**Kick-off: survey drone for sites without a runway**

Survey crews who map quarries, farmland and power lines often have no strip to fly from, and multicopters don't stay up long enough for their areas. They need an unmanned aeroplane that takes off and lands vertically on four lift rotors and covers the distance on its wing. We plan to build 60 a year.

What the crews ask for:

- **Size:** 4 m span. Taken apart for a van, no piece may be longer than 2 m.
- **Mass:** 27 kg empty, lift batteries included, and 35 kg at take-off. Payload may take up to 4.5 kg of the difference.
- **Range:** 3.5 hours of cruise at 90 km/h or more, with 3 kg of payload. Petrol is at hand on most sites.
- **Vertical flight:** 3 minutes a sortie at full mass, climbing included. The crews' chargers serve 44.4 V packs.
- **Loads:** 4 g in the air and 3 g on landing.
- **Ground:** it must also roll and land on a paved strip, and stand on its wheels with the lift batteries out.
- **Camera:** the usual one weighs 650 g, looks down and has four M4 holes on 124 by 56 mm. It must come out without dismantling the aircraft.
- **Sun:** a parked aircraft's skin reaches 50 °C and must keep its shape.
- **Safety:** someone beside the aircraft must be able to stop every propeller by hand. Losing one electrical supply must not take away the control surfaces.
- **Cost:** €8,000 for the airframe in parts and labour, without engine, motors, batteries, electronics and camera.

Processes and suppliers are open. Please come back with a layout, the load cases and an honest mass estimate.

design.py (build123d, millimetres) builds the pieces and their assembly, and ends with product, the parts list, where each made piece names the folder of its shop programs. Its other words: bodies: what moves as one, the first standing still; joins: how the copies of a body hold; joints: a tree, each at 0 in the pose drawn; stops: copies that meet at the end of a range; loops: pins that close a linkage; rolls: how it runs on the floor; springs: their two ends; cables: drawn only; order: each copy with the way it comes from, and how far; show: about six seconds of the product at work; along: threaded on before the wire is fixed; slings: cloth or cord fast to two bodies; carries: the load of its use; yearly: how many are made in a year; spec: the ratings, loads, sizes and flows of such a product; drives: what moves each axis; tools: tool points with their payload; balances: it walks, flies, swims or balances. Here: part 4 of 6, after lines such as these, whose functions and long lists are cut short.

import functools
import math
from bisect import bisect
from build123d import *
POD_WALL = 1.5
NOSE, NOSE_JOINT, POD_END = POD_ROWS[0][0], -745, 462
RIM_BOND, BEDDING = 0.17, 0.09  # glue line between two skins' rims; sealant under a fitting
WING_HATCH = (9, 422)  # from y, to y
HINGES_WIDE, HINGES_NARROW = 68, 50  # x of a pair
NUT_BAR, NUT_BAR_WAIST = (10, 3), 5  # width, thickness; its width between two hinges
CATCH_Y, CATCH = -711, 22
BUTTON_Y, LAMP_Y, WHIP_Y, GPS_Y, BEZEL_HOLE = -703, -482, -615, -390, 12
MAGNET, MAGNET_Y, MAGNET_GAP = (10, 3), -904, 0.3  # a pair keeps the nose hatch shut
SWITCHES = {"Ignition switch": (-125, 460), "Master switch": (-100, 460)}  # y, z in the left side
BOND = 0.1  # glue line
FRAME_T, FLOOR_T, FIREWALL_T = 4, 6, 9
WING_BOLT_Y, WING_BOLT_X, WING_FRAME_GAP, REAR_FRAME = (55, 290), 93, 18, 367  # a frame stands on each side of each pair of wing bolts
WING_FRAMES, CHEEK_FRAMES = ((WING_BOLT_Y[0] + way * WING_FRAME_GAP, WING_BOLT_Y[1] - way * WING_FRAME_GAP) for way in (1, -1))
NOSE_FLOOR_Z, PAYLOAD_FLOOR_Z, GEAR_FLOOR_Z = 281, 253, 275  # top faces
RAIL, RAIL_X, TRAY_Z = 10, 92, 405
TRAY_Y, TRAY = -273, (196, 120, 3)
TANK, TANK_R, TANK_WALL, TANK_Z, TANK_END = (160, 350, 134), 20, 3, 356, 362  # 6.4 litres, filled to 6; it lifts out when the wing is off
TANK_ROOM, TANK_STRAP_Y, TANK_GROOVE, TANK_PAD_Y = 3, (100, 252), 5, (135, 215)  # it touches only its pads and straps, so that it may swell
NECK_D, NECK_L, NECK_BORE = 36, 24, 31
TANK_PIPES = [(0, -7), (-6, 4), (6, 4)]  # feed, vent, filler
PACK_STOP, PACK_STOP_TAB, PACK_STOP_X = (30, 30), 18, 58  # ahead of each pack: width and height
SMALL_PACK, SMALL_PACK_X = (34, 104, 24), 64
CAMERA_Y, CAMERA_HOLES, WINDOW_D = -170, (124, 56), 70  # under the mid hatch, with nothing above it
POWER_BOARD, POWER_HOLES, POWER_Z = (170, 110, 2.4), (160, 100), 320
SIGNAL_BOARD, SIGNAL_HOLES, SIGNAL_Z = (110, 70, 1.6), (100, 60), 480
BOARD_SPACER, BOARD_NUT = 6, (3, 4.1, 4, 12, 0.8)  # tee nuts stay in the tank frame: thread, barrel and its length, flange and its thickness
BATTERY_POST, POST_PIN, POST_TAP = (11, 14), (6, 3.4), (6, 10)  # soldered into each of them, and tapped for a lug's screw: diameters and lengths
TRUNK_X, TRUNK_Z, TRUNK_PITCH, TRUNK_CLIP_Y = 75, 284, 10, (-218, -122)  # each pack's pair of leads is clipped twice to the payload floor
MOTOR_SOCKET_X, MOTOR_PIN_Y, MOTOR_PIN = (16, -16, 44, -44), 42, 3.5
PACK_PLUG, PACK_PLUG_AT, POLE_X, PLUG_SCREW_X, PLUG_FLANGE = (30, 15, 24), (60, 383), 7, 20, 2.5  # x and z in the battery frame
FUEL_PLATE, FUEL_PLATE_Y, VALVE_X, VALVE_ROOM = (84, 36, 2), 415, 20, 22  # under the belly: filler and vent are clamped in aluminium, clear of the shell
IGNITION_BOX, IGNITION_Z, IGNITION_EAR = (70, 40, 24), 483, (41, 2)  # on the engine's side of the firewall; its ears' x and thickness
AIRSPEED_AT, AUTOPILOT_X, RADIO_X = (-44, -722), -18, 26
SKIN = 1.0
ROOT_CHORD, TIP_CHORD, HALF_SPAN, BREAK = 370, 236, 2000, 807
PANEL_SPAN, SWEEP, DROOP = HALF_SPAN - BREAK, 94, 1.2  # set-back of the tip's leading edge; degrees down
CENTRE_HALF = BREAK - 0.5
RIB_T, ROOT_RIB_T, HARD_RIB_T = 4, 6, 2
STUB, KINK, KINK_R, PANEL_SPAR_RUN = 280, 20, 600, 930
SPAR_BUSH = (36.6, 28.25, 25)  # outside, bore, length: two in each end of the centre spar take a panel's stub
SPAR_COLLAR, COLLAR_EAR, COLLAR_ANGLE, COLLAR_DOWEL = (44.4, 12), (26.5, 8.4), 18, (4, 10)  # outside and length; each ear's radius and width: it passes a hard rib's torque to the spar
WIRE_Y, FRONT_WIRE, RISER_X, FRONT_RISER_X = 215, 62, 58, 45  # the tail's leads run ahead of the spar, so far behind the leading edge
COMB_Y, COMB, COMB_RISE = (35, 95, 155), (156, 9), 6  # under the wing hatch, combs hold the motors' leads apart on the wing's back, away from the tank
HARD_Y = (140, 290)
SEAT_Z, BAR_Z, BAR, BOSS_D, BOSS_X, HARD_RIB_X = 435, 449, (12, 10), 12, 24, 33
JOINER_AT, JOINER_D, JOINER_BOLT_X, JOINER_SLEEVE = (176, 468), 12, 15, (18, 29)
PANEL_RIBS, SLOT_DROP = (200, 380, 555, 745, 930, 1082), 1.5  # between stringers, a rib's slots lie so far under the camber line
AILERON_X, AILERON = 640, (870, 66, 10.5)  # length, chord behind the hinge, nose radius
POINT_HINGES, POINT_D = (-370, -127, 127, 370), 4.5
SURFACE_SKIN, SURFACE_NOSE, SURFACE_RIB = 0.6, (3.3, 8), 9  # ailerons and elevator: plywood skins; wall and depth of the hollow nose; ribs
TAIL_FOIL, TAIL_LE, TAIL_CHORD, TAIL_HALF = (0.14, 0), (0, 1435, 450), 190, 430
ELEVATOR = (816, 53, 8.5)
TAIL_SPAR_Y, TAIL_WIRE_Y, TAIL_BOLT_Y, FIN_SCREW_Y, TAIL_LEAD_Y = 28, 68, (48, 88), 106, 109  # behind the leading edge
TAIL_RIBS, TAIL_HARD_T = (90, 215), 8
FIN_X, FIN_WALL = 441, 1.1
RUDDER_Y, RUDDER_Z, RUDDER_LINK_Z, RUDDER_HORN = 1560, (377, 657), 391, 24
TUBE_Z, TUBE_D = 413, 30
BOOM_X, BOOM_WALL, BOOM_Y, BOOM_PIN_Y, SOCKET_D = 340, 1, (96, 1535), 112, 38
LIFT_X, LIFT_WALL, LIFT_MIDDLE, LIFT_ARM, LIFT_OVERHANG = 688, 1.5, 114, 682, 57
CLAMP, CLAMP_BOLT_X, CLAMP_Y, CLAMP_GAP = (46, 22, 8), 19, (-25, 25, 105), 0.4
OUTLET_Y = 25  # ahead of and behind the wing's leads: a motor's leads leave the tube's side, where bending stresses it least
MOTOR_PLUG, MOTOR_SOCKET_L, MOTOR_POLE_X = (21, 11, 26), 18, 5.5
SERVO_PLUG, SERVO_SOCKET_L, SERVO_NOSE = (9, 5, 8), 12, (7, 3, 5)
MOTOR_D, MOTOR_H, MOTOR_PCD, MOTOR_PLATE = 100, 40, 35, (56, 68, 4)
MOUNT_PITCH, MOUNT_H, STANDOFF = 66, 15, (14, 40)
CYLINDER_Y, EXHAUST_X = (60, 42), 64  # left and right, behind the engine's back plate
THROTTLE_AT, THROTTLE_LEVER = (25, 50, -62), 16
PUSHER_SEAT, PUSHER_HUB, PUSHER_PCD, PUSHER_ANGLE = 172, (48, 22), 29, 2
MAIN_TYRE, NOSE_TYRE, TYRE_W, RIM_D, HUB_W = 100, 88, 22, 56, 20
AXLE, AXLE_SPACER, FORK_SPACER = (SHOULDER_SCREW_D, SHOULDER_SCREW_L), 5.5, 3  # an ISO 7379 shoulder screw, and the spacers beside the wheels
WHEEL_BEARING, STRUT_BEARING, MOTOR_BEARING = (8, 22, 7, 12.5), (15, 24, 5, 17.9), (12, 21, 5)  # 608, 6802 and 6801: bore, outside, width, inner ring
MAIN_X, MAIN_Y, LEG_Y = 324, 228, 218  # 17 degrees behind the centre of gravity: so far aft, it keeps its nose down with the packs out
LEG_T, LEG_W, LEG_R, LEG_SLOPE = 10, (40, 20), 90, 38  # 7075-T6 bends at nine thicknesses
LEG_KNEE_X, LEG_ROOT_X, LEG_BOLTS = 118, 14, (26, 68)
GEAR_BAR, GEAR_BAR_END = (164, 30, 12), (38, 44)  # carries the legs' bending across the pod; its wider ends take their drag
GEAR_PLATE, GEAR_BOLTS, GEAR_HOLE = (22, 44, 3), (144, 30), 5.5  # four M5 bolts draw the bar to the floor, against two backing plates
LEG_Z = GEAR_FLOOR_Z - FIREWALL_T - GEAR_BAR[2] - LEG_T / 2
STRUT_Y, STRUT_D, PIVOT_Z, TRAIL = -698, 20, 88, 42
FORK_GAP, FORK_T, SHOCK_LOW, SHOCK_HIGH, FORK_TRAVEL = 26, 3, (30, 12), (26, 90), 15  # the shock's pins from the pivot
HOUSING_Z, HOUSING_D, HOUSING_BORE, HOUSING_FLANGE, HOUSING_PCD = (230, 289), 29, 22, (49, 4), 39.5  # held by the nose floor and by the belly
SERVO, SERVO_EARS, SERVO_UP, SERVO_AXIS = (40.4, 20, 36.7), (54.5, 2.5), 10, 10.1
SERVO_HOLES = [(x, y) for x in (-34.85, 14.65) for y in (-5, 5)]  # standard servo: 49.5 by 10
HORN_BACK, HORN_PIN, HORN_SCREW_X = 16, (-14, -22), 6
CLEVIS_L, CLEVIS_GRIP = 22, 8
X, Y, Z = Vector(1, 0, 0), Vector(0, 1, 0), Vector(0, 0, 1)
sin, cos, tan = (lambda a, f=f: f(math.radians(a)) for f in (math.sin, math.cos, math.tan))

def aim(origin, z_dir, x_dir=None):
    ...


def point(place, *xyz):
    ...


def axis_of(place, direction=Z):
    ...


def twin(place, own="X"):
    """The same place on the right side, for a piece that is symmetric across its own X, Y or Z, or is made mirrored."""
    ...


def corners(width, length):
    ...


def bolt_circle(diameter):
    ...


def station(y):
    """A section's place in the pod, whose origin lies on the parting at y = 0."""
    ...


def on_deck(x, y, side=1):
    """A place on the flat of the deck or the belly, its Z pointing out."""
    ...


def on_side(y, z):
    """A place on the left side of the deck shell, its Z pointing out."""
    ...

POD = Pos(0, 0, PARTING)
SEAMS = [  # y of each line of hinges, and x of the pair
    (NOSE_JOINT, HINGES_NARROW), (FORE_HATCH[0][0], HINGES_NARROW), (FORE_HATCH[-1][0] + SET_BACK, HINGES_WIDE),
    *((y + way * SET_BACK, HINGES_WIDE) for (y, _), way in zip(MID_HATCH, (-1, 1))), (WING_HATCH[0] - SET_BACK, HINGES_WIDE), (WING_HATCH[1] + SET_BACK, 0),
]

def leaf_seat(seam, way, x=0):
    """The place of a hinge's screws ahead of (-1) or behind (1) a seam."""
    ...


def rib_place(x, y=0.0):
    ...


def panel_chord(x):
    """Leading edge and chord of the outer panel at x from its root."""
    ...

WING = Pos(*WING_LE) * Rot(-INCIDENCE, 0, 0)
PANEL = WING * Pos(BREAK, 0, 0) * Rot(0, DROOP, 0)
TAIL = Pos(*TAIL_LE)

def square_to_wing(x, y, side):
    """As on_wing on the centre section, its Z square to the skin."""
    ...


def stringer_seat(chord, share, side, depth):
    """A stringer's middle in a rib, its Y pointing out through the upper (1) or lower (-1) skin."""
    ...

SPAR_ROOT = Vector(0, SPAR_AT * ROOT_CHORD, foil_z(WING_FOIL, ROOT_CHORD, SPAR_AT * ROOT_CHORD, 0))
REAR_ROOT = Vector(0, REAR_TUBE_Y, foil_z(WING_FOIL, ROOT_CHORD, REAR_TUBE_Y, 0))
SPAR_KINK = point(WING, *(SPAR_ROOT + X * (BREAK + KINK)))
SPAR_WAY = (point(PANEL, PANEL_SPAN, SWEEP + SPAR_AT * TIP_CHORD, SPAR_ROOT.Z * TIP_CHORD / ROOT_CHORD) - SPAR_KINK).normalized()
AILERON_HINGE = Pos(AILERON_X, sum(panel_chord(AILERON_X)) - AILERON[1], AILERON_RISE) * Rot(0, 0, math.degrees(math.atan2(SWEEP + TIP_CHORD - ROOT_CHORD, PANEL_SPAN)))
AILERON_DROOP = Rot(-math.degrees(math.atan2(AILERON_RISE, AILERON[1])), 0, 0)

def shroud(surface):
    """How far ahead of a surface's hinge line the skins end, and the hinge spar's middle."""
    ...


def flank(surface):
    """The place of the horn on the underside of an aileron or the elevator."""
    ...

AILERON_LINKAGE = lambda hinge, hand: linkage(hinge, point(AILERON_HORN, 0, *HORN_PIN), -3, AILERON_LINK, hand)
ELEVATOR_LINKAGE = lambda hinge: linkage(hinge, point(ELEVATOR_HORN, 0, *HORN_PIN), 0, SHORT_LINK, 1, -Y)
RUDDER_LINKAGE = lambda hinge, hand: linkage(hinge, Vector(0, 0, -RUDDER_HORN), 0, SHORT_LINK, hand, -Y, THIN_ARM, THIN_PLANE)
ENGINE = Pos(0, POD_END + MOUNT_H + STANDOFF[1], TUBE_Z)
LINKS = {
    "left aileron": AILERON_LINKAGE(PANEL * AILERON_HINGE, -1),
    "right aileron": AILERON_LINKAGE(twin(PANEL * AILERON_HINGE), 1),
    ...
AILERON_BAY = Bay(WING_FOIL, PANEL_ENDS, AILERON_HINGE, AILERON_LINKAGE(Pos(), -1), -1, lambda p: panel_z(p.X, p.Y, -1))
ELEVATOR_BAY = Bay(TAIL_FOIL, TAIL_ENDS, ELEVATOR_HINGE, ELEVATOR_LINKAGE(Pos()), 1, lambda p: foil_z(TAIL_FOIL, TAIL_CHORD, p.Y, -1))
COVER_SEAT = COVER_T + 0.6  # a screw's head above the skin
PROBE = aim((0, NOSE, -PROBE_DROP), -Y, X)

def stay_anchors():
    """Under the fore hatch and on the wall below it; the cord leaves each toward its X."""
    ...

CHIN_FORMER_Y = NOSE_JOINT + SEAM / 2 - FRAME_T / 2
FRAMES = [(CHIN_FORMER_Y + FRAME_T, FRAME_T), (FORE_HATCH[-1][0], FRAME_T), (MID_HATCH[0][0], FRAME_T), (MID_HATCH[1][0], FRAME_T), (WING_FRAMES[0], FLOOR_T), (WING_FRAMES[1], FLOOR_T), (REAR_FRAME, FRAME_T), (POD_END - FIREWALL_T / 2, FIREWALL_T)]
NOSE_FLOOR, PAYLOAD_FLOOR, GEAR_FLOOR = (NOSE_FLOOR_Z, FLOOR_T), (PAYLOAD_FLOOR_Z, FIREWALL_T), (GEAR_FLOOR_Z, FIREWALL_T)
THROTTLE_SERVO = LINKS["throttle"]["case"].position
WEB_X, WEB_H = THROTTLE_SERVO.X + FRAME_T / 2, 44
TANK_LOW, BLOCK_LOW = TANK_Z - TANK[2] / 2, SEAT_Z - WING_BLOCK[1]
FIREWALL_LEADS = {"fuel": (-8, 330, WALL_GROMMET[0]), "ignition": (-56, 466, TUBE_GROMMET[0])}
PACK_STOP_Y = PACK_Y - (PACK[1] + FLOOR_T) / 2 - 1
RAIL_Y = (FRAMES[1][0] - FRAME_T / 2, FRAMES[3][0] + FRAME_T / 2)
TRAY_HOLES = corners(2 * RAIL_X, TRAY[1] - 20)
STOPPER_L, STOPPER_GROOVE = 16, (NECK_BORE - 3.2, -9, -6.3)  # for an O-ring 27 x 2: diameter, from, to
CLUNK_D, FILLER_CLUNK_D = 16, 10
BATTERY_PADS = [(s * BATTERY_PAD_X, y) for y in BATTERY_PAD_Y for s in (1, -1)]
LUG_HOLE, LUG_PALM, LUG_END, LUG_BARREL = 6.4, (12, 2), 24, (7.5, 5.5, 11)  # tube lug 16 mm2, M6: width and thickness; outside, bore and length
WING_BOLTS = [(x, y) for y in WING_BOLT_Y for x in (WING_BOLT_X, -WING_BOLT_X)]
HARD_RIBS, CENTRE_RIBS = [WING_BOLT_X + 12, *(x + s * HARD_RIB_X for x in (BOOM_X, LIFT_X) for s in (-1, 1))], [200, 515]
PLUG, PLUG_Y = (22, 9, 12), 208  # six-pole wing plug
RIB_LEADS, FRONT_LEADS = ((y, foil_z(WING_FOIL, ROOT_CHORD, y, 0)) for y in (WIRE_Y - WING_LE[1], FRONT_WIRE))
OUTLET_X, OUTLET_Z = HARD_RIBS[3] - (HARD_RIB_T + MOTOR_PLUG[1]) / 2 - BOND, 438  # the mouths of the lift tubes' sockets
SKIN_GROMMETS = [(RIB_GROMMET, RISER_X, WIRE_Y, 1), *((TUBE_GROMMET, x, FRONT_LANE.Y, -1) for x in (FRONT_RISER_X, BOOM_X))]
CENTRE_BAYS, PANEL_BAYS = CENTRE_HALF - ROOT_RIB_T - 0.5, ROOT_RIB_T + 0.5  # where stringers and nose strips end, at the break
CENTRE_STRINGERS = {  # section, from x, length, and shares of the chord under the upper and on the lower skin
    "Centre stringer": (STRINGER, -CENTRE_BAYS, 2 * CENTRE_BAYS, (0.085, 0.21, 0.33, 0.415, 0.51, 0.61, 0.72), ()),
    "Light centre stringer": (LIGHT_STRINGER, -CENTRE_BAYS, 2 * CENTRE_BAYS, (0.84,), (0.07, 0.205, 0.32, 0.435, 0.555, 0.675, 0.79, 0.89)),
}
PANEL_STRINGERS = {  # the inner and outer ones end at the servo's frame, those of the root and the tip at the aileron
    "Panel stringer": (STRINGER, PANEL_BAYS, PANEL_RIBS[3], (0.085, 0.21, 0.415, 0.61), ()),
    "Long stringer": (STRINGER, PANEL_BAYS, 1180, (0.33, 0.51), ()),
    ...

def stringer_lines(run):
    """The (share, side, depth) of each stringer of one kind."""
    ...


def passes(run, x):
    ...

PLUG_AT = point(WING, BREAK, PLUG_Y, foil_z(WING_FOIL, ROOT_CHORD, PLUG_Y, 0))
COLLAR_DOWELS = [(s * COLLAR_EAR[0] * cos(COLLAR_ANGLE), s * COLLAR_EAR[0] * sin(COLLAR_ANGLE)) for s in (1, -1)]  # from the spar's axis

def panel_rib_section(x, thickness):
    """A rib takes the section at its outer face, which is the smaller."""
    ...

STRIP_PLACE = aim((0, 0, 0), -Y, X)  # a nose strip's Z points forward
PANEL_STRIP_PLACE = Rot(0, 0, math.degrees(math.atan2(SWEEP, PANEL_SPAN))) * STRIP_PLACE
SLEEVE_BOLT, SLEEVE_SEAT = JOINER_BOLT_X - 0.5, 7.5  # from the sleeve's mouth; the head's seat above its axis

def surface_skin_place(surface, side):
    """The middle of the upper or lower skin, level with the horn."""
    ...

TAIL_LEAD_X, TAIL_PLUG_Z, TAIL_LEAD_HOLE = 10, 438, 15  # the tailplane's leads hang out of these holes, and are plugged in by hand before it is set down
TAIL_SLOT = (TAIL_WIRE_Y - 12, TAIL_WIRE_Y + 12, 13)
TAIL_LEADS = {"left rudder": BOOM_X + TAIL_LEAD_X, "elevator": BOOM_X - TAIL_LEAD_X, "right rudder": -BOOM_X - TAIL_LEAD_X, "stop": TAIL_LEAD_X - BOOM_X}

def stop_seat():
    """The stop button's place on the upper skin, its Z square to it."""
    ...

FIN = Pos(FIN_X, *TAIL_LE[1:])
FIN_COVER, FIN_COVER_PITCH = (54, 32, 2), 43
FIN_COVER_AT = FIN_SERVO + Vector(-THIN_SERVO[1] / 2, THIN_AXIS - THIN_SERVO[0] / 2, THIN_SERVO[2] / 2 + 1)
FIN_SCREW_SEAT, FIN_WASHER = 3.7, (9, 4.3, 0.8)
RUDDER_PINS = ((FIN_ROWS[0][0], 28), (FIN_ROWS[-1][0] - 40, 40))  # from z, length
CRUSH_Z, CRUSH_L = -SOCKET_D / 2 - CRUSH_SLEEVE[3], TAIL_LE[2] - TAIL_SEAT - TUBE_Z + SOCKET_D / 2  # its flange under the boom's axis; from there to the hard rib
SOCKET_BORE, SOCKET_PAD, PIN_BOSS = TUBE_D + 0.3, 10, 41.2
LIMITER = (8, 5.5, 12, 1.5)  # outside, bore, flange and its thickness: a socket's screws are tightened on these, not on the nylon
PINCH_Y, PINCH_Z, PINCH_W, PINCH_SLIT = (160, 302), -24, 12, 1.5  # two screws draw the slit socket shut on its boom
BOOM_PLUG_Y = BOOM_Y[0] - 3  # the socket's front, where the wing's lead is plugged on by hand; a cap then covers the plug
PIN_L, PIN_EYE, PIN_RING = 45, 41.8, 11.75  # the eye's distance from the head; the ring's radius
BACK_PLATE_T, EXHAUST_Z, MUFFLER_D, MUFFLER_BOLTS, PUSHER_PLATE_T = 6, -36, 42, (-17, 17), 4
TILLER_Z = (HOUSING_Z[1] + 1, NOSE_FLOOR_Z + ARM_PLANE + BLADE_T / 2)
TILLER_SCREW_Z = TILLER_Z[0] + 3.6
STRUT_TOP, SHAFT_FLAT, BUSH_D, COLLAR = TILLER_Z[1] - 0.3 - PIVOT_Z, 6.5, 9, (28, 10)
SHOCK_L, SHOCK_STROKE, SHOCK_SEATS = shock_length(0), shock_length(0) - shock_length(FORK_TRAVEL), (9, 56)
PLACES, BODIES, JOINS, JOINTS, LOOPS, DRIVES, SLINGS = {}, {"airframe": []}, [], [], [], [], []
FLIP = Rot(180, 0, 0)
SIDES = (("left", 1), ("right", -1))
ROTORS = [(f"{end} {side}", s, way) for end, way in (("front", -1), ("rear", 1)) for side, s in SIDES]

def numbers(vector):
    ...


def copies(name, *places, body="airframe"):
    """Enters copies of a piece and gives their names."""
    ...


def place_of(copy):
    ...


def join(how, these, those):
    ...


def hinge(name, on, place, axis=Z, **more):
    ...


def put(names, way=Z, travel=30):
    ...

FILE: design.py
def insert(names, travel, way=Z):
    """Each copy comes in from its own side `way`; those that come alike share a step."""
    ways = {}
    for name in names:
        ways.setdefault(tuple(numbers(axis_of(place_of(name), way))), []).append(name)
    return [step for direction, alike in ways.items() for step in put(alike, direction, travel)]


def group(name, steps, way=Z, travel=30):
    return [{"group": name, "steps": steps}, *put([f"@{name}"], way, travel)]


def bolted(name, length, grip, nut_name, *places, body="airframe"):
    """Screws through a grip, each with its nut."""
    return insert(copies(name, *places, body=body), length + 5) + insert(copies(nut_name, *[p * Pos(0, 0, -grip) * FLIP for p in places], body=body), 10)


def plugged(kind, socket_place):
    """A socket and its plug; Z of the place runs into the socket."""
    socket, plug = copies(f"{kind} socket", socket_place), copies(f"{kind} plug", socket_place * FLIP)
    join("press", plug, socket)  # sprung contacts, which a hand parts
    return socket, plug


def on_side_of(s, place, own="X"):
    return place if s > 0 else twin(place, own)


SERVO_DRIVES = {"aileron": (20, 2.7, 270), "elevator": (25, 2.5, 290), "rudder": (25, 1.4, 340), "steering": (30, 2, 370), "throttle": (37.5, 1.3, 550)}  # travel each way, stall torque and speed at the joint


def servo(name, kind="Servo"):
    """The servo of an axis, with the joints of its linkage."""
    link, (travel, peak, speed) = LINKS[name], SERVO_DRIVES[name.split()[-1]]
    unit = copies(f"{kind} case", link["case"]) + copies(f"{kind} output", link["output"], body=f"{name} servo")
    hinge(name, "airframe", link["hinge"], X, range=[-travel, travel])
    hinge(f"{name} servo", "airframe", link["output"])
    hinge(f"{name} rod", f"{name} servo", link["clevises"][0])
    LOOPS.append({"between": [f"{name} rod", name], "at": numbers(link["clevises"][1].position), "axis": numbers(axis_of(link["hinge"], X))})
    DRIVES.append({"joint": name, "by": unit, "rated": round(peak / 3, 1), "peak": peak, "speed": speed})
    return unit


def servo_ears(name):
    return [LINKS[name]["case"] * Pos(x, y, SERVO_EARS[1]) for x, y in SERVO_HOLES]


def pushrod(name, piece, way=None, travel=20):
    """A rod's clevises are laid over both levers and pinned; the last step is the pin at the horn."""
    link, body = LINKS[name], f"{name} rod"
    nuts = copies("Jam nut", *[p * aim((CLEVIS_L, 0, 0), X, Y) for p in link["clevises"]], body=body)
    steps = put(copies(piece, link["rod"], body=body)) + insert(nuts, 14, -Z) + insert(copies("Clevis", *link["clevises"], body=body), 12, -X)
    pins = copies("Clevis pin", *[p * Pos(0, 0, 3) for p in link["clevises"]], body=body)
    return group(body, steps, way or axis_of(link["hinge"], -Z), travel) + insert(pins[:1], 8) + insert(pins[1:], 8)


def mount_board(name, place, size, holes):
    """Its nuts and spacers stay on the tank frame, so that it is unscrewed from the mid hatch alone."""
    spots = [place * Pos(x, y, 0) for x, y in corners(*holes)]
    nuts = copies("Board nut", *[p * Pos(0, 0, -BOARD_SPACER - FRAME_T) * FLIP for p in spots])
    spacers = copies("Board spacer", *[p * Pos(0, 0, -BOARD_SPACER) for p in spots])
    join("press", nuts, FRAME["Tank frame"])  # their prongs are driven into the plywood
    join("glue", spacers, FRAME["Tank frame"])
    return insert(nuts, 10) + insert(spacers, 15) + insert(copies(name, place), 20) + insert(copies("Board screw", *[p * Pos(0, 0, size[2]) for p in spots]), 20)


def fit_battery_posts():
    """Each of the packs' leads ends in a lug, which is screwed to a post."""
    posts = copies("Battery post", *[lug * Pos(0, 0, -BATTERY_POST[1]) for lug in LUGS.values()])
    washers = [lug * Pos(0, 0, LUG_PALM[1]) for lug in LUGS.values()]
    join("solder", posts, ["Power board-1"])
    steps = insert(posts, 10) + insert(copies("Cable lug", *LUGS.values()), 10) + insert(copies("Mount washer", *washers), 10)
    return steps + insert(copies("Lug screw", *[p * Pos(0, 0, 1.6) for p in washers]), 15)


def strapped(packs, sheet, straps):
    """A strap runs through two slots and round the packs; its middle is bonded under the sheet, so that it stays when they are out."""
    join("tie", straps, packs)
    join("glue", straps, sheet)
    return [{"put": straps, "in_place": "threaded"}]


def wheel(name, kind, centre, carrier, spacer):
    """A wheel on two bearings, about Z of centre, between two spacers."""
    ends = [centre, centre * FLIP]
    seats = [p * Pos(0, 0, HUB_W / 2 - WHEEL_BEARING[2]) for p in ends]
    hub, tyre = copies("Wheel hub", centre, body=name), copies(f"{kind} tyre", centre, body=name)
    inner, outer = copies("Wheel bearing inner", *seats, body=carrier), copies("Wheel bearing outer", *seats, body=name)
    middle = copies("Bearing spacer", centre * Pos(0, 0, WHEEL_BEARING[2] - HUB_W / 2), body=carrier)
    spacers = copies(spacer, *[p * Pos(0, 0, HUB_W / 2) for p in ends], body=carrier)
    join("press", outer, hub)
    hinge(name, carrier, centre, Z if axis_of(centre).X > 0 else -Z)
    steps = put(hub) + insert(tyre, 30) + insert([inner[1], outer[1]], 10) + insert(middle, 20) + insert([inner[0], outer[0]], 10) + insert(spacers, 10)
    return group(name, steps, -Z, 60)


def axle(head, grip, carrier):
    """Its shoulder ends just short of what it clamps, and carries all of the bending."""
    washer = head * Pos(0, 0, -grip) * FLIP
    return insert(copies("Axle", head * Pos(0, 0, -AXLE[1]), body=carrier), 60) + insert(copies("Mount washer", washer, body=carrier), 15) + insert(copies("Nut M6", washer * Pos(0, 0, 1.6), body=carrier), 15)


FRAME_NAMES = ["Nose frame", "Battery frame", "Payload frame", "Tank frame", "Front wing frame", "Rear wing frame", "Rear frame", "Firewall"]
FRAME = {name: copies(name, POD * station(y)) for name, (y, _) in zip(FRAME_NAMES, FRAMES)}
CHEEKS = [copies(f"{end} cheek frame", POD * station(y))[0] for end, y in zip(("Front", "Rear"), CHEEK_FRAMES)]
BELLY, DECK = copies("Belly shell", POD), copies("Deck shell", POD)
POWER = aim((0, FRAMES[3][0] - FRAME_T / 2 - BOARD_SPACER, POWER_Z), -Y, X)
SIGNAL = POWER * Pos(0, SIGNAL_Z - POWER_Z, 0)
AUTOPILOT = Pos(AUTOPILOT_X, TRAY_Y, TRAY_Z + TRAY[2] + 4)
CAMERA = Pos(0, CAMERA_Y, PAYLOAD_FLOOR_Z)
IGNITION = aim((0, POD_END, IGNITION_Z), Y, X)
FUEL_SEAT = POD * on_deck(0, FUEL_PLATE_Y, -1) * Pos(0, 0, BOND)
VALVES = {name: FUEL_SEAT * Pos(x, 0, FUEL_PLATE[2]) for name, x in (("Vent valve", VALVE_X), ("Fuelling valve", -VALVE_X))}
TANK_NECK = aim((0, TANK_END + NECK_L, TANK_Z), Y, -X)
CLUNK = aim((0, TANK_END - 45, TANK_Z - TANK[2] / 2 + TANK_WALL + 8), -Y)
FILLER_CLUNK = aim(CLUNK.position + Vector(-22, 0, (FILLER_CLUNK_D - CLUNK_D) / 2), -Y)
PACK_SOCKETS = [aim((s * PACK_PLUG_AT[0], FRAMES[1][0] + FRAME_T / 2, PACK_PLUG_AT[1]), -Y, X) for _, s in SIDES]
THROTTLE_ROD = pushrod("throttle", "Throttle pushrod", Y, 130)
PIPE_IN = 27  # of a tank pipe's length, below the stopper's flange
BOARD_PLUGS = {name: POWER * aim((x, POWER_BOARD[1] / 2, POWER_BOARD[2] + MOTOR_PLUG[1] / 2), -Y, X) for (name, *_), x in zip(ROTORS, MOTOR_SOCKET_X)}
BOARD_PAIRS = [plugged("Motor", seat) for seat in BOARD_PLUGS.values()]
LUGS = {(x, y): POWER * aim((x, y, POWER_BOARD[2] + BATTERY_POST[1]), Z, X * x) for x, y in BATTERY_PADS}
COMBS = [WING * square_to_wing(0, y, 1) * Pos(0, 0, BOND) for y in COMB_Y]


def floor(name, size, first, last):
    sheet = copies(name, Pos(0, 0, size[0] - size[1] / 2))
    join("glue", sheet, FRAME[first] + FRAME[last])
    return sheet


def fit_tank_bay():
    """The frames under the wing, the firewall and the main legs."""
    deck = floor("Gear floor", GEAR_FLOOR, "Front wing frame", "Rear wing frame")
    bar = copies("Gear bar", Pos(0, LEG_Y, GEAR_FLOOR_Z - FIREWALL_T - GEAR_BAR[2] / 2))
    plates = copies("Gear plate", *[Pos(s * GEAR_BOLTS[0] / 2, LEG_Y, GEAR_FLOOR_Z + GEAR_PLATE[2] / 2) for _, s in SIDES])
    bolts = copies("Gear bolt", *[Pos(x, LEG_Y + y, GEAR_FLOOR_Z + GEAR_PLATE[2]) for x, y in corners(*GEAR_BOLTS)])
    pads = copies("Tank pad", *[Pos(0, y, (GEAR_FLOOR_Z + TANK_LOW) / 2) for y in TANK_PAD_Y])
    join("glue", bar + pads, deck)
    steps = put(deck) + put(bar, -Z) + put(plates) + insert(bolts, 25) + put(pads)
    for name, cheek, y, way in zip(FRAME_NAMES[4:6], CHEEKS, WING_BOLT_Y, (-Y, Y)):
        blocks = copies("Wing block", *[rib_place(x, y) * Pos(0, SEAT_Z) for x in (WING_BOLT_X, -WING_BOLT_X)])
        join("glue", blocks, [*FRAME[name], cheek])
        steps += put(FRAME[name], way) + put(blocks, way, 15) + put([cheek], way, 15)
    steps = group("tank bay", steps, Z, 250)

    web = copies("Throttle web", aim((WEB_X, THROTTLE_SERVO.Y, THROTTLE_SERVO.Z), -X, -Y))
    join("glue", web, FRAME["Rear frame"] + FRAME["Firewall"])
    mounts = [aim((x, POD_END, TUBE_Z + z), Y) for x, z in corners(MOUNT_PITCH, MOUNT_PITCH)]
    grommets = [copies(piece, aim((x, POD_END, z), Y))[0] for piece, (x, z, _) in zip(("Firewall grommet", "Tube grommet"), FIREWALL_LEADS.values())]
    join("glue", grommets, FRAME["Firewall"])
    wall = put(FRAME["Firewall"]) + insert(grommets + copies("Rubber mount", *mounts) + copies("Ignition box", IGNITION), 25)
    wall += bolted("Equipment screw", 16, IGNITION_EAR[1] + FIREWALL_T, "Nut M3", *[IGNITION * Pos(s * IGNITION_EAR[0], 0, IGNITION_EAR[1]) for _, s in SIDES])
    wall += insert(copies("Mount washer", *[p * Pos(0, 0, -FIREWALL_T) * FLIP for p in mounts]), 15) + insert(copies("Nut M6", *[p * Pos(0, 0, -FIREWALL_T - 1.6) * FLIP for p in mounts]), 15)
    wall += group("throttle web", put(web) + put(servo("throttle"), -X, 40) + bolted("Equipment screw", 16, SERVO_EARS[1] + FRAME_T, "Nut M3", *servo_ears("throttle")), -Y) + THROTTLE_ROD[:-1] + put(FRAME["Rear frame"], -Y)
    steps += group("engine bay", wall, Z, 250)

    for side, s in SIDES:  # a leg slides in through the bilge, and is bolted from below through the belly
        centre = aim((s * MAIN_X, MAIN_Y, MAIN_TYRE / 2), X * s, Y)
        steps += put(copies(f"{side.title()} leg", Pos(0, LEG_Y, 0)), X * s, 120)
        steps += insert(copies("Leg bolt", *[Pos(s * x, LEG_Y, LEG_Z - LEG_T / 2) * FLIP for x in LEG_BOLTS]), 50)
        steps += wheel(f"{side} wheel", "Main", centre, "airframe", "Axle spacer") + axle(centre * Pos(0, 0, HUB_W / 2 + AXLE_SPACER), HUB_W + 2 * AXLE_SPACER + LEG_T, "airframe")
    return steps


def fit_tank():
    """It goes in from above, through the wing's opening in the finished pod."""
    tank, stopper = copies("Fuel tank", Pos(0, TANK_END, TANK_Z)), copies("Tank stopper", TANK_NECK)
    pipes = copies("Tank pipe", *[TANK_NECK * Pos(x, y, -PIPE_IN) for x, y in TANK_PIPES])
    ring, clip = (copies(name, TANK_NECK * Pos(0, 0, sum(STOPPER_GROOVE[1:]) / 2)) for name in ("Stopper ring", "Neck clip"))
    join("glue", pipes, stopper)
    join("press", stopper, tank)  # pushed in by hand; the neck's clip holds it
    join("clamp", clip, tank)
    cell = put(tank)
    for name, seat in (("Filler clunk", FILLER_CLUNK), ("Fuel clunk", CLUNK)):
        cell += [{"put": copies(name, seat), "path": [numbers((-seat.position.X, 0, TANK_Z - seat.position.Z)), [0, 130, 0]]}]
    cell += group("stopper", put(stopper) + insert(pipes, 40) + insert(ring, 20, -Z), Y, 40) + insert(clip, 35)
    return group("tank", cell, Z, 250) + strapped(tank, ["Gear floor-1"], copies("Tank strap", *[Pos(0, y, GEAR_FLOOR_Z) for y in TANK_STRAP_Y]))


def fit_fore_bay():
    """The frames ahead of the wing, with the floors, the boards and the avionics."""
    payload, nose = floor("Payload floor", PAYLOAD_FLOOR, "Payload frame", "Tank frame"), floor("Nose floor", NOSE_FLOOR, "Nose frame", "Battery frame")
    rails = copies("Tray rail", *[Pos(x, RAIL_Y[0], TRAY_Z) for x in (RAIL_X, -RAIL_X)])
    nuts = copies("Tee nut", *[CAMERA * Pos(x, y, -FIREWALL_T) * FLIP for x, y in corners(*CAMERA_HOLES)])
    sockets = [socket[0] for socket, _ in BOARD_PAIRS]
    join("glue", rails, FRAME["Battery frame"] + FRAME["Payload frame"] + FRAME["Tank frame"])
    join("press", nuts, payload)  # their prongs are driven into the plywood
    clips = copies("Trunk clip", *[aim((s * TRUNK_X, y, PAYLOAD_FLOOR_Z), Y * -s, X * s) for _, s in SIDES for y in TRUNK_CLIP_Y])
    join("glue", clips, payload)
    boards = mount_board("Power board", POWER, POWER_BOARD, POWER_HOLES) + put(sockets, -Y, 15) + fit_battery_posts() + mount_board("Signal board", SIGNAL, SIGNAL_BOARD, SIGNAL_HOLES)
    join("solder", sockets, ["Power board-1"])
    steps = put(payload) + insert(nuts, 12) + group("tank frame", put(FRAME["Tank frame"]) + boards, Y) + put(clips, Z, 15) + put(FRAME["Payload frame"], -Y) + put(rails, -Y, 380)

    housing, sensor = Pos(0, STRUT_Y, NOSE_FLOOR_Z), copies("Airspeed sensor", Pos(*AIRSPEED_AT, NOSE_FLOOR_Z))
    seats = [Pos(0, STRUT_Y, HOUSING_Z[0] + STRUT_BEARING[2]) * FLIP, Pos(0, STRUT_Y, HOUSING_Z[1] - STRUT_BEARING[2])]
    block_, inner, outer = copies("Strut housing", housing), copies("Strut bearing inner", *seats, body="steering"), copies("Strut bearing outer", *seats)
    join("press", outer, block_)
    stops = copies("Pack stop", *[aim((s * PACK_STOP_X, PACK_STOP_Y, NOSE_FLOOR_Z), -Y, X) for _, s in SIDES])
    join("glue", sensor, nose)  # foam tape
    join("glue", stops, nose)
    join("glue", block_, BELLY)
    bay = put(nose) + put(stops) + put(block_, Z, 70) + put([inner[0], outer[0]], -Z) + put(copies("Strut spacer", Pos(0, STRUT_Y, HOUSING_Z[0] + STRUT_BEARING[2]), body="steering"), Z, 70) + put([inner[1], outer[1]])
    bay += bolted("Housing screw", 16, HOUSING_FLANGE[1] + FLOOR_T, "Nut M4", *[housing * Pos(x, y, HOUSING_FLANGE[1]) for x, y in bolt_circle(HOUSING_PCD)])
    bay += put(servo("steering"), Z, 40) + bolted("Equipment screw", 16, SERVO_EARS[1] + FLOOR_T, "Nut M3", *servo_ears("steering")) + put(sensor) + put(FRAME["Nose frame"], -Y) + put(FRAME["Battery frame"], Y)
    bay += insert(copies("Pack socket", *PACK_SOCKETS), 15, -Z)
    bay += bolted("Plug screw", 12, FRAME_T + PLUG_FLANGE, "Nut M3", *[p * Pos(k * PLUG_SCREW_X, 0, FRAME_T) for p in PACK_SOCKETS for k in (1, -1)])
    steps += group("nose bay", bay, -Y)

    top = TRAY_Z + TRAY[2]
    tray, cushion, pilot = copies("Avionics tray", Pos(0, TRAY_Y, top - TRAY[2] / 2)), copies("Autopilot pad", AUTOPILOT * Pos(0, 0, -2)), copies("Autopilot", AUTOPILOT)
    radio = copies("Telemetry radio", Pos(RADIO_X, TRAY_Y, top))
    join("glue", tray, cushion + radio)  # adhesive tape, as under the autopilot
    join("glue", pilot, cushion)
    shelf = put(tray) + put(cushion) + put(pilot + radio)
    for name, band, s in (("Ignition battery", "Ignition strap", 1), ("Servo battery", "Small strap", -1)):
        at = Pos(s * SMALL_PACK_X, TRAY_Y, top)
        pack = copies(name, at)
        shelf += put(pack) + strapped(pack, tray, copies(band, at))
    steps += group("tray", shelf, Z, 130) + bolted("Tray screw", 20, TRAY[2] + RAIL, "Nut M3", *[Pos(x, TRAY_Y + y, top) for x, y in TRAY_HOLES])
    return group("fore bay", steps, Z, 250)


SHOCK_PINS = [Vector(0, STRUT_Y + y, PIVOT_Z + z) for y, z in (SHOCK_LOW, SHOCK_HIGH)]
SHOCK = aim(SHOCK_PINS[0], SHOCK_PINS[1] - SHOCK_PINS[0], X)


def fit_nose_gear():
    pivot, sideways = Pos(0, STRUT_Y, PIVOT_Z), lambda at, x=0: aim(at + X * x, X, Y)
    strut, bush = copies("Nose strut", pivot, body="steering"), copies("Pivot bush", sideways(pivot.position, 0.1 - FORK_GAP / 2), body="steering")
    collar = copies("Shock collar", pivot * Pos(0, 0, SHOCK_HIGH[1]), body="steering")
    pin = copies("Collar pin", sideways(pivot.position + Z * SHOCK_HIGH[1], -COLLAR[0] / 2), body="steering")
    join("press", bush, strut)
    join("press", pin, collar + strut)
    outside = FORK_GAP / 2 + FORK_T
    steps = put(strut) + insert(bush, 30) + put(collar, Z, 110) + insert(pin, 35)
    for s in (1, -1):
        steps += put(copies("Fork plate", sideways(pivot.position, s * (FORK_GAP + FORK_T) / 2), body="nose fork"), X * s)
    hinge("nose fork", "steering", pivot, X, range=[0, FORK_TRAVEL])
    steps += bolted("Pivot bolt", 40, 2 * outside, "Nut M6", sideways(pivot.position, outside), body="nose fork")  # its lock nut is set to leave the fork free
    shock = copies("Shock body", SHOCK, body="shock") + copies("Shock rod", SHOCK, body="shock rod") + copies("Shock spring", SHOCK * Pos(0, 0, SHOCK_SEATS[0]), body="shock")
    hinge("shock", "steering", sideways(SHOCK_PINS[1]))
    JOINTS.append({"name": "shock rod", "type": "slide", "on": "shock", "moves": "shock rod", "at": numbers(SHOCK_PINS[0]), "axis": numbers(axis_of(SHOCK)), "range": [0, round(SHOCK_STROKE, 2)]})
    LOOPS.append({"between": ["shock rod", "nose fork"], "at": numbers(SHOCK_PINS[0]), "axis": [1, 0, 0]})
    steps += put(shock, Y) + bolted("Upper shock bolt", 20, 14, "Nut M4", sideways(SHOCK_PINS[1], 7), body="shock")
    steps += bolted("Lower shock bolt", 40, 2 * outside, "Nut M4", sideways(SHOCK_PINS[0], outside), body="nose fork")
    centre = sideways(Vector(0, STRUT_Y + TRAIL, NOSE_TYRE / 2))
    stubs = copies("Axle spacer", centre * Pos(0, 0, outside), body="nose fork") + copies("Fork spacer", centre * FLIP * Pos(0, 0, outside), body="nose fork")
    steps += wheel("nose wheel", "Nose", centre, "nose fork", "Fork spacer") + insert(stubs, 10) + axle(centre * Pos(0, 0, outside + AXLE_SPACER), 2 * outside + AXLE_SPACER + FORK_SPACER, "nose fork")
    steps = group("nose leg", steps, -Z, 90)
    top = Pos(0, STRUT_Y, TILLER_Z[1])
    for name, place in (("Strut shim", Pos(0, STRUT_Y, HOUSING_Z[1])), ("Tiller", top), ("Strut washer", top), ("Strut screw", top * Pos(0, 0, 1.6))):
        steps += put(copies(name, place, body="steering"), Z, 20)
    steps += insert(copies("Tiller set screw", aim((-SHAFT_FLAT - 6, STRUT_Y, TILLER_SCREW_Z), -X), body="steering"), 10)
    return steps + pushrod("steering", "Short pushrod")


NUT_BARS = {HINGES_WIDE: "Wide nut bar", HINGES_NARROW: "Narrow nut bar", 0: "Short nut bar"}


def nut_bars(skin, *spans, body="airframe"):
    """Bonded under the hinge leaves that stand on a skin."""
    bars = []
    for seam, pair in SEAMS:
        for seat in (leaf_seat(seam, -1), leaf_seat(seam, 1)):
            if any(first < seat.position.Y < last for first, last in spans):
                bars += copies(NUT_BARS[pair], POD * seat * Pos(0, 0, -POD_WALL - NUT_BAR[1] / 2 - BEDDING), body=body)
    join("glue", bars, skin)
    return put(skin) + insert(bars, 10, -Z)


def fit_bezel(name, y, body="airframe"):
    seat = POD * on_deck(0, y)
    return insert(copies(name, seat * Pos(0, 0, BEDDING), body=body), 20) + insert(copies("Bezel nut", seat * Pos(0, 0, -POD_WALL - BEDDING) * FLIP, body=body), 20)


def fit_nose_block(name, skin, side, body="airframe"):
    seat = POD * aim((0, MAGNET_Y, side * MAGNET_GAP / 2), Z * side)
    holder, magnet = copies(name, POD, body=body), copies("Hatch magnet", seat, body=body)
    join("glue", holder, skin + magnet)
    return put(holder, Y, 50) + insert(magnet, 10, -Z)


def fit_stay_anchor(k, skin, body="airframe"):
    anchor = copies("Stay anchor", stay_anchors()[k], body=body)
    join("glue", anchor, skin)
    return insert(anchor, 10)


def fit_deck():
    gps = copies("Satellite antenna", POD * on_deck(0, GPS_Y))
    join("glue", gps, DECK)  # adhesive tape
    steps = nut_bars(DECK, *[(SEAMS[k][0], SEAMS[k + 1][0]) for k in (0, 2, 4)], (WING_HATCH[1], POD_END)) + insert(gps, 10) + fit_bezel("Arming button", BUTTON_Y) + fit_stay_anchor(1, DECK)
    for name, at in SWITCHES.items():
        steps += insert(copies(name, POD * on_side(*at)), 25, -Z) + insert(copies("Switch nut", POD * on_side(*at)), 20)
    catches = [POD * on_deck(x, CATCH_Y) for x in (HINGES_NARROW, -HINGES_NARROW)]
    steps += insert(copies("Catch plate", *[p * Pos(0, 0, NUT_BAR[1] / 2) for p in catches]), 10)
    steps += bolted("Catch screw", 10, NUT_BAR[1] + POD_WALL, "Nut M3", *[p * Pos(0, 0, NUT_BAR[1]) for p in catches])
    former = copies("Chin former", POD * station(CHIN_FORMER_Y))
    chin, bush, probe = copies("Chin shell", POD), copies("Probe sleeve", POD * PROBE), copies("Pitot probe", POD * PROBE)
    nose = put(chin) + fit_nose_block("Chin block", chin, -1) + put(bush, -Y, 45) + put(probe, -Y, 50)
    join("glue", DECK, BELLY + STRIP_PAIR + CHEEKS + [FRAME[name][0] for name in FRAME_NAMES])
    join("glue", former, FRAME["Nose frame"] + chin)
    join("glue", bush, ["Chin block-1", *probe])
    return group("deck", steps, Z, 200) + put(former, -Y) + group("chin", nose, -Y)


def fit_engine():
    mounts = [ENGINE * aim((x, 0, z), Y) for x, z in corners(MOUNT_PITCH, MOUNT_PITCH)]
    seat = ENGINE * aim((0, PUSHER_SEAT, 0), Y, (cos(PUSHER_ANGLE), 0, -sin(PUSHER_ANGLE)))
    engine, crank = copies("Engine", ENGINE), copies("Crankshaft", seat, body="pusher")
    throttle = copies("Throttle shaft", ENGINE * aim(THROTTLE_AT, X, -Z), body="throttle")
    hinge("pusher", "airframe", seat, -Z)
    DRIVES.append({"joint": "pusher", "by": engine + crank, "rated": 5, "peak": 6, "speed": 7500 * 6})
    steps = insert(copies("Engine standoff", *[p * Pos(0, 0, -STANDOFF[1]) for p in mounts]), 25) + put(engine + crank + throttle, Y, 40) + THROTTLE_ROD[-1:]
    steps += insert(copies("Engine bolt", *[p * Pos(0, 0, BACK_PLATE_T) for p in mounts]), 20)
    flanges = [ENGINE * Pos(s * EXHAUST_X, y, EXHAUST_Z) for s, y in zip((1, -1), CYLINDER_Y)]
    steps += put(copies("Muffler", *flanges), -Z) + insert(copies("Long bolt M5", *[p * Pos(0, y, -MUFFLER_D - 6) * FLIP for p in flanges for y in MUFFLER_BOLTS]), 60)
    face = seat * Pos(0, 0, PUSHER_HUB[1])
    steps += put(copies("Pusher propeller", face * FLIP, body="pusher"), Y, 40) + insert(copies("Pusher plate", face * Pos(0, 0, PUSHER_PLATE_T / 2), body="pusher"), 15)
    return steps + insert(copies("Pusher bolt", *[face * Pos(x, y, PUSHER_PLATE_T) for x, y in bolt_circle(PUSHER_PCD)], body="pusher"), 40)


def joiner_seat(s, way):
    """The mouth of a joiner sleeve, which points outboard (1) or inboard (-1)."""
    return aim((s * (BREAK + way * (JOINER_BOLT_X - SLEEVE_BOLT)), *JOINER_AT), X * s * way, Y * s * way)


def joiner_bolt(seat):
    return insert(copies("Joiner bolt", seat * aim((0, SLEEVE_SEAT, SLEEVE_BOLT), Y)), 30)


def plug_seat(s, way):
    return aim((s * (BREAK + (0.5 if way > 0 else -PLUG[2] - 0.5)), PLUG_AT.Y, PLUG_AT.Z), X * s, axis_of(WING, Y))


def stringers(runs, wing, s, ribs, skins):
    """The upper and the lower ones, each bonded to its skin and into the ribs (x, copy) that it passes; in a panel if wing is PANEL."""
    laid = {1: [], -1: []}
    for name, kind in runs.items():
        ends = [(x, *panel_chord(x * (wing is PANEL))) for x in (kind[1], kind[1] + kind[2])]
        for share, side, depth in stringer_lines(kind):
            root, tip = (wing * rib_place(x, lead) * stringer_seat(chord, share, side, depth) for x, lead, chord in ends)
            along = (tip.position - root.position).normalized()
            stringer = copies(name, on_side_of(s, aim(root.position, along.cross(axis_of(root, X)), along), "Y"))
            join("glue", stringer, [rib_ for x, rib_ in ribs if passes(kind, x)] + skins[side < 0])
            laid[side] += stringer
    return laid[1], laid[-1]

def fit_collar(s, x, web, spar):
    """It slides along the spar until its dowels stand through the hard rib at x."""
    seat = WING * rib_place(s * (x + (HARD_RIB_T + SPAR_COLLAR[1]) / 2 + BOND)) * Pos(SPAR_ROOT.Y, SPAR_ROOT.Z)
    collar = copies("Spar collar", seat * Rot(0, 0, COLLAR_ANGLE))
    dowels = copies("Collar dowel", *[WING * aim(SPAR_ROOT + Vector(s * (x - HARD_RIB_T), y, z), X * s) for y, z in COLLAR_DOWELS])
    join("press", dowels, collar)
    join("glue", collar, web + spar)
    return group(f"collar {len(PLACES['Spar collar'])}", put(collar) + insert(dowels, 15, -Z), X * s, CENTRE_HALF - x + 20)


def outlet(s, way):
    """The socket under the wing for a lift motor."""
    return aim((s * OUTLET_X, WIRE_Y + way * OUTLET_Y, OUTLET_Z), Z, Y)


OUTLETS = {(s, way): plugged("Motor", outlet(s, way)) for _, s, way in ROTORS}


def fit_centre_section():
    spar, rear = (copies(name, WING * aim(root - X * CENTRE_HALF, X)) for name, root in (("Centre spar", SPAR_ROOT), ("Rear tube", REAR_ROOT)))
    lower, upper, strip = copies("Centre lower skin", WING), copies("Centre upper skin", WING), copies("Centre nose strip", WING * STRIP_PLACE)
    bars = copies("Wing bolt bar", *[Pos(0, y, SEAT_Z) for y in WING_BOLT_Y])
    steps, ribs = put(spar), []
    for _, s in SIDES:
        for x in (BREAK + KINK - STUB + 2, CENTRE_HALF - SPAR_BUSH[2]):
            bush = copies("Spar bush", WING * aim(SPAR_ROOT + X * s * x, X * s))
            join("glue", bush, spar)
            steps += put(bush, X * s, CENTRE_HALF - x + 20)
        for x in [*sorted(HARD_RIBS + CENTRE_RIBS), CENTRE_HALF - ROOT_RIB_T / 2]:
            web = copies("Hard rib" if x in HARD_RIBS else "Centre rib" if x in CENTRE_RIBS else "Centre end rib", WING * rib_place(s * x))
            join("glue", web, spar + rear + lower + upper + strip * (x < CENTRE_BAYS))
            ribs.append((s * x, *web))
            steps += put(web, X * s, CENTRE_HALF - x + 20)
            if x in HARD_RIBS:
                face = WING * rib_place(s * x) * Pos(0, 0, HARD_RIB_T / 2)
                grommets = copies("Rib grommet", face * Pos(*RIB_LEADS)) + (copies("Tube grommet", face * Pos(*FRONT_LEADS)) if x < BOOM_X else [])
                join("glue", grommets, web)
                steps += fit_collar(s, x, web, spar) + insert(grommets, 10)
            if x == HARD_RIBS[3]:
                sockets = [OUTLETS[s, way][0][0] for way in (-1, 1)]
                join("glue", sockets, web)
                steps += put(sockets, X * -s, 10)
            if x == HARD_RIBS[0]:
                join("glue", web, bars)
                steps += put(bars, -X) + put(rear, -X, 950) if s > 0 else []
            elif x + HARD_RIB_X in (BOOM_X, LIFT_X):
                points = copies("Hard point bar", *[Pos(s * (x + HARD_RIB_X), y, SEAT_Z) for y in HARD_Y])
                join("glue", web, points)
                steps += put(points, X * s)
            elif x - HARD_RIB_X in (BOOM_X, LIFT_X):
                join("glue", web, points)
        ends = copies("Joiner sleeve", joiner_seat(s, -1)) + copies("Wing plug", plug_seat(s, -1))
        join("glue", ends, web)
        steps += put(ends, X * s, 40)
    top, bottom = stringers(CENTRE_STRINGERS, WING, 1, ribs, (upper, lower))
    above, below = (copies(name, *[WING * square_to_wing(s * x, y, side) * Pos(0, 0, BEDDING) for _, x, y, side in SKIN_GROMMETS if side == skin for _, s in SIDES]) for name, skin in (("Rib grommet", 1), ("Tube grommet", -1)))
    combs = copies("Lead comb", *[comb * Rot(90, 0, 0) for comb in COMBS])
    join("glue", lower, upper + strip + below)
    join("glue", upper, strip + above + combs)
    steps += insert(top + bottom, 15) + insert(strip, 20) + put(lower, -Z, 60) + insert(below, 10) + put(upper, Z, 60) + insert(above + combs, 10)
    return group("centre section", steps, Z, 100) + insert(copies("Wing bolt", *[Pos(x, y, BAR_Z + BAR[1]) for x, y in WING_BOLTS]), 70)


def fit_surface(name, piece, size, hinge_place, droop, spar):
    """An aileron or the elevator, built up on its nose and hung on its four hinges."""
    own = hinge_place * droop
    forks = copies("Point hinge fork", *[hinge_place * Pos(x, 0, 0) for x in POINT_HINGES])
    eyes = copies("Point hinge eye", *[own * Pos(x, 0, 0) for x in POINT_HINGES], body=name)
    nose, seat = copies(f"{piece} nose", own, body=name), own * flank(size)
    ribs = copies(f"{piece} rib", *[own * rib_place(s * x) for x in (HORN_SCREW_X, (size[0] - SURFACE_RIB) / 2) for s in (1, -1)], body=name)
    hinge_ribs = copies(f"{piece} hinge rib", *[own * rib_place(x) for x in POINT_HINGES], body=name)
    lower, upper = (copies(f"{piece} {face} skin", own * surface_skin_place(size, side), body=name) for face, side in (("lower", -1), ("upper", 1)))
    screws = copies("Small tapping screw", *[seat * Pos(x, 0, -2) * FLIP for x in (HORN_SCREW_X, -HORN_SCREW_X)], body=name)
    lever = copies("Control horn", seat, body=name)
    join("glue", forks, spar)
    for eye, rib_ in zip(eyes, hinge_ribs):
        join("glue", [eye], [rib_])
    join("glue", nose, ribs + hinge_ribs)
    join("glue", lower + upper, nose + ribs + hinge_ribs)
    join("glue", lever, lower)
    steps = put(nose) + insert(ribs + hinge_ribs, 20, X) + insert(lower, 15, -Z) + insert(upper, 15, -Z) + insert(lever, 15, -Z) + insert(screws, 12)
    return put(forks + eyes, axis_of(hinge_place, Y)) + group(name, steps, axis_of(own, Y), 40)


def bay_plugs(hinge_place, bay, s, ring):
    """The socket is bonded to the frame before the skins are closed; the servo's plug goes on through the opening."""
    seat = hinge_place * on_side_of(s, bay.socket)
    socket, plug = plugged("Servo", seat)
    join("glue", socket, ring)
    path = [axis_of(seat) * -8, axis_of(hinge_place, X) * -25 * s * bay.hand, axis_of(hinge_place) * -40]
    return put(socket, axis_of(hinge_place), 40), [{"put": plug, "path": [numbers(move) for move in path]}]


def fit_servo_cover(name, piece, rod_piece, hinge_place, bay, s=1):
    down = axis_of(hinge_place, -Z)
    steps = put(copies(piece, hinge_place)) + put(servo(name), -down, 45) + insert(copies("Tapping screw", *servo_ears(name)), 12)
    screws = copies("Tapping screw", *[hinge_place * on_side_of(s, p) * Pos(0, 0, COVER_SEAT) for p in bay.screws])
    return group(f"{name} cover", steps, down, 50) + insert(screws, 12) + pushrod(name, rod_piece)


def fit_panel(side, s):
    panel, hinge_place, name = on_side_of(s, PANEL), LINKS[f"{side} aileron"]["hinge"], f"{side} aileron"
    rib_at = lambda x, lead: on_side_of(s, PANEL * rib_place(x, lead), "Z")
    lower, upper = (copies(f"{side.title()} {face} skin", panel) for face in ("lower", "upper"))
    spar = copies("Panel spar", on_side_of(s, aim(SPAR_KINK, X.cross(SPAR_WAY), X), "Z"))
    root = copies("Panel root rib", rib_at(ROOT_RIB_T / 2, panel_rib_section(ROOT_RIB_T / 2, ROOT_RIB_T)[0]))
    ribs = [copies(f"Panel rib {k + 1}", rib_at(x, panel_rib_section(x, RIB_T)[0]))[0] for k, x in enumerate(PANEL_RIBS)]
    ribs += copies("Tip rib", rib_at(PANEL_SPAN - ROOT_RIB_T / 2, SWEEP))
    web = copies("Aileron spar", on_side_of(s, PANEL * AILERON_HINGE * aim((0, -shroud(AILERON)[1], 0), -Y, X), "Z"))
    ring = copies(f"{side.title()} servo frame", hinge_place)
    rear = point(WING, *REAR_ROOT)
    fittings = copies("Joiner sleeve", joiner_seat(s, 1)) + copies("Wing plug", plug_seat(s, 1)) + copies("Wing dowel", aim((s * (BREAK - 22), rear.Y, rear.Z), X * s))
    threaded = [rib_ for rib_, x in zip(ribs, PANEL_RIBS) if x < KINK + PANEL_SPAR_RUN]
    strip = copies(f"{side.title()} nose strip", on_side_of(s, PANEL * PANEL_STRIP_PLACE))
    top, bottom = stringers(PANEL_STRINGERS, PANEL, s, list(zip(PANEL_RIBS, ribs)), (upper, lower))
    socket, plug = bay_plugs(hinge_place, AILERON_BAY, s, ring)
    join("glue", spar, root + threaded)
    join("glue", strip, ribs[:-1] + lower + upper)
    join("glue", root + ribs + web, lower + upper)
    join("glue", lower, upper + ring)
    join("glue", fittings, root)
    steps, up = put(spar) + put(root, X * -s, STUB + 20), axis_of(panel)
    for rib_, x in zip(threaded, PANEL_RIBS):
        steps += put([rib_], (s * SPAR_WAY.X, SPAR_WAY.Y, SPAR_WAY.Z), KINK + PANEL_SPAR_RUN - x + 20)
    steps += put(fittings, X * -s, 40) + insert(strip, 20) + put(ribs[len(threaded):-1], axis_of(panel, Y), 20)
    steps += insert(bottom, 15) + put(lower, -up, 60) + put(ribs[-1:] + web + ring, up, 60) + socket + insert(top, 15) + put(upper, up, 60) + plug
    steps += fit_surface(name, "Aileron", AILERON, hinge_place, AILERON_DROOP, web) + fit_servo_cover(name, f"{side.title()} servo cover", "Aileron pushrod", hinge_place, AILERON_BAY, s)
    pin = put(copies("Joiner pin", aim((s * BREAK, *JOINER_AT), X, Y)), X * s, 40) + joiner_bolt(joiner_seat(s, -1))
    return pin + group(f"{side} panel", steps, X * s, STUB + 20) + joiner_bolt(joiner_seat(s, 1))


def fit_fin(side, s):
    fin, name, inward = on_side_of(s, FIN), f"{side} rudder", X * -s
    blade, unit = copies(f"{side.title()} fin", fin), servo(name, "Thin servo")
    cover = on_side_of(s, FIN * aim(FIN_COVER_AT - X * (FIN_COVER[2] / 2), -X, Y), "Y")
    screws = copies("Small tapping screw", *[cover * Pos(x * FIN_COVER_PITCH / 2, 0, FIN_COVER[2] / 2) for x in (1, -1)])
    steps = put(blade) + put(unit, inward) + put(copies("Fin cover", cover), inward) + insert(screws, 12)
    steps += put(copies(f"{side.title()} rudder", Pos(s * FIN_X, RUDDER_Y, RUDDER_LINK_Z), body=name), Y, 90)
    for piece, (z, length), way in zip(("Lower rudder pin", "Upper rudder pin"), RUDDER_PINS, (-Z, Z)):
        pin = copies(piece, Pos(s * FIN_X, RUDDER_Y, z))
        join("glue", pin, blade)
        steps += put(pin, way, length + 5)
    seat = fin * aim((s * FIN_SCREW_SEAT, FIN_SCREW_Y, 0), X * s)
    return group(f"{side} fin", steps + pushrod(name, "Short pushrod"), -inward, 40) + insert(copies("Fin washer", seat), 10) + insert(copies("Fin screw", seat * Pos(0, 0, FIN_WASHER[2])), 30)


def boom_plug(s, way):
    """The half in a boom's mouth (1), or the one on the wing's lead (-1); Z runs from the mating face to the leads."""
    return aim((s * BOOM_X, BOOM_PLUG_Y, TUBE_Z), Y * way, Z)


def tail_plug(name):
    return aim((TAIL_LEADS[name], TAIL_LE[1] + TAIL_LEAD_Y, TAIL_PLUG_Z), -Z, Y)


def fin_plug(s):
    """On the floor of the end rib's slot."""
    return TAIL * aim((s * (TAIL_HALF - 2), TAIL_WIRE_Y, (SERVO_PLUG[1] - TAIL_SLOT[2]) / 2 + BOND), X * -s, Y)


TAIL_PLUGS = {name: plugged("Servo", tail_plug(name)) for name in TAIL_LEADS}


def fit_boom(side, s):
    axis, end = Pos(s * BOOM_X, 0, TUBE_Z), Pos(s * BOOM_X, TAIL_LE[1], TUBE_Z)
    socket, boom, head = copies("Boom socket", axis), copies("Tail boom", axis * Pos(0, BOOM_Y[0], 0)), axis * aim((s * PIN_BOSS / 2, BOOM_PIN_Y, 0), X * s, Z)
    seats = [axis * Pos(x, y, SEAT_Z - TUBE_Z - SOCKET_PAD - LIMITER[3]) for x in (BOSS_X, -BOSS_X) for y in HARD_Y]
    limiters, holder = copies("Socket limiter", *seats), copies("Boom plug holder", axis * aim((0, BOOM_Y[0] + FLOOR_T / 2, 0), Y, Z))
    inlet, plug, cap = copies("Wing plug", boom_plug(s, 1)), copies("Boom plug", boom_plug(s, -1)), copies("Socket cap", axis)
    foot, outlets = copies("Tail socket", end), [TAIL_PLUGS[name][0][0] for name, x in TAIL_LEADS.items() if x * s > 0]
    sleeves = copies("Crush sleeve", *[end * Pos(0, y, CRUSH_Z) for y in TAIL_BOLT_Y])
    join("glue", socket, limiters)
    join("glue", holder, boom + inlet)
    join("glue", foot, outlets + boom)
    join("glue", sleeves, foot + boom)
    join("press", plug, inlet)  # sprung contacts, which a hand parts
    join("clamp", socket, boom)
    steps = group(f"{side} boom socket", put(socket) + put(limiters, -Z, 15), -Z) + insert(copies("Socket screw", *[p * FLIP for p in seats]), 30)
    pin, ring = copies("Boom pin", head), copies("Pin ring", head * Pos(0, 0, 0.2 - PIN_EYE - PIN_RING) * Rot(90, 0, 0), body=f"{side} pin ring")
    hinge(f"{side} pin ring", "airframe", head * Pos(0, 0, -PIN_EYE), X, slack=True)
    spar = put(boom) + put(holder, -Y, 10) + put(inlet, -Y, 15) + put(foot, Y, 80) + put(sleeves, -Z, 50) + put(outlets, Z, 20)
    steps += group(f"{side} boom", spar, Y, 240) + put(plug, -Y, 10) + put(cap, -Y, 30) + insert(pin, 50) + [{"put": ring, "in_place": "opened"}]
    lugs = [[axis * aim((k * PINCH_W / 2, y, PINCH_Z), X * k) for y in PINCH_Y] for k in (s, -s)]
    steps += insert(copies("Pinch washer", *lugs[0], *lugs[1]), 10)
    return steps + bolted("Pinch screw", 20, PINCH_W + 2 * FIN_WASHER[2], "Nut M4", *[p * Pos(0, 0, FIN_WASHER[2]) for p in lugs[0]])


def fit_tail():
    steps = [step for side, s in SIDES for step in fit_boom(side, s)]
    spar, lower, upper = copies("Tail spar", TAIL * aim((-FIN_X, TAIL_SPAR_Y, 0), X)), copies("Tail lower skin", TAIL), copies("Tail upper skin", TAIL)
    hinge_place, strip = LINKS["elevator"]["hinge"], copies("Tail nose strip", TAIL * STRIP_PLACE)
    web, ring = copies("Elevator spar", hinge_place * aim((0, -shroud(ELEVATOR)[1], 0), -Y, X)), copies("Elevator servo frame", hinge_place)
    plane = put(spar)
    for x in (*TAIL_RIBS, BOOM_X, TAIL_HALF - TAIL_HARD_T / 2):
        for _, s in SIDES:
            rib_ = copies("Tail rib" if x in TAIL_RIBS else "Tail hard rib", TAIL * rib_place(s * x))
            join("glue", rib_, spar + lower + upper + web + strip)
            plane += put(rib_, X * s, FIN_X - x + 20)
            if x > BOOM_X:
                socket, plug = plugged("Servo", fin_plug(s))
                join("glue", socket, rib_)
                plane += put(socket, X * s, 20) + put(plug, X * s, 10)
    join("glue", lower, upper + ring + web + strip)
    join("glue", upper, web + strip)
    socket, plug = bay_plugs(hinge_place, ELEVATOR_BAY, 1, ring)
    seat = TAIL * stop_seat()
    lid = put(upper) + insert(copies("Stop button", seat * Pos(0, 0, BEDDING)), 20) + insert(copies("Bezel nut", seat * Pos(0, 0, -SKIN - BEDDING) * FLIP), 20)
    plane += put(web, Y) + insert(strip, 20) + put(lower, -Z) + put(ring, Z, 40) + socket + group("tail lid", lid) + plug
    plane += fit_surface("elevator", "Elevator", ELEVATOR, hinge_place, Pos(), web) + fit_servo_cover("elevator", "Elevator servo cover", "Short pushrod", hinge_place, ELEVATOR_BAY)
    plane += [step for side, s in SIDES for step in fit_fin(side, s)]
    seats = [Pos(s * BOOM_X, TAIL_LE[1] + y, TUBE_Z + CRUSH_Z) for _, s in SIDES for y in TAIL_BOLT_Y]
    return steps + put([plug[0] for _, plug in TAIL_PLUGS.values()], Z, 10) + group("tail", plane, Z, 60) + insert(copies("Tail bolt", *[p * FLIP for p in seats]), 60)


def clamp_places(place):
    """The upper and the lower half of a clamp."""
    return place * aim((0, 0, 0), -Y, X), place * aim((0, 0, 0), Y, X)


def lift_unit(s, way):
    """On the tube's axis under a motor; Y points to the wing."""
    return Pos(s * LIFT_X, LIFT_MIDDLE + way * LIFT_ARM, TUBE_Z) * Rot(0, 0, 90 + 90 * way)


MOTOR_SEAT = CLAMP[1] + MOTOR_PLATE[2]
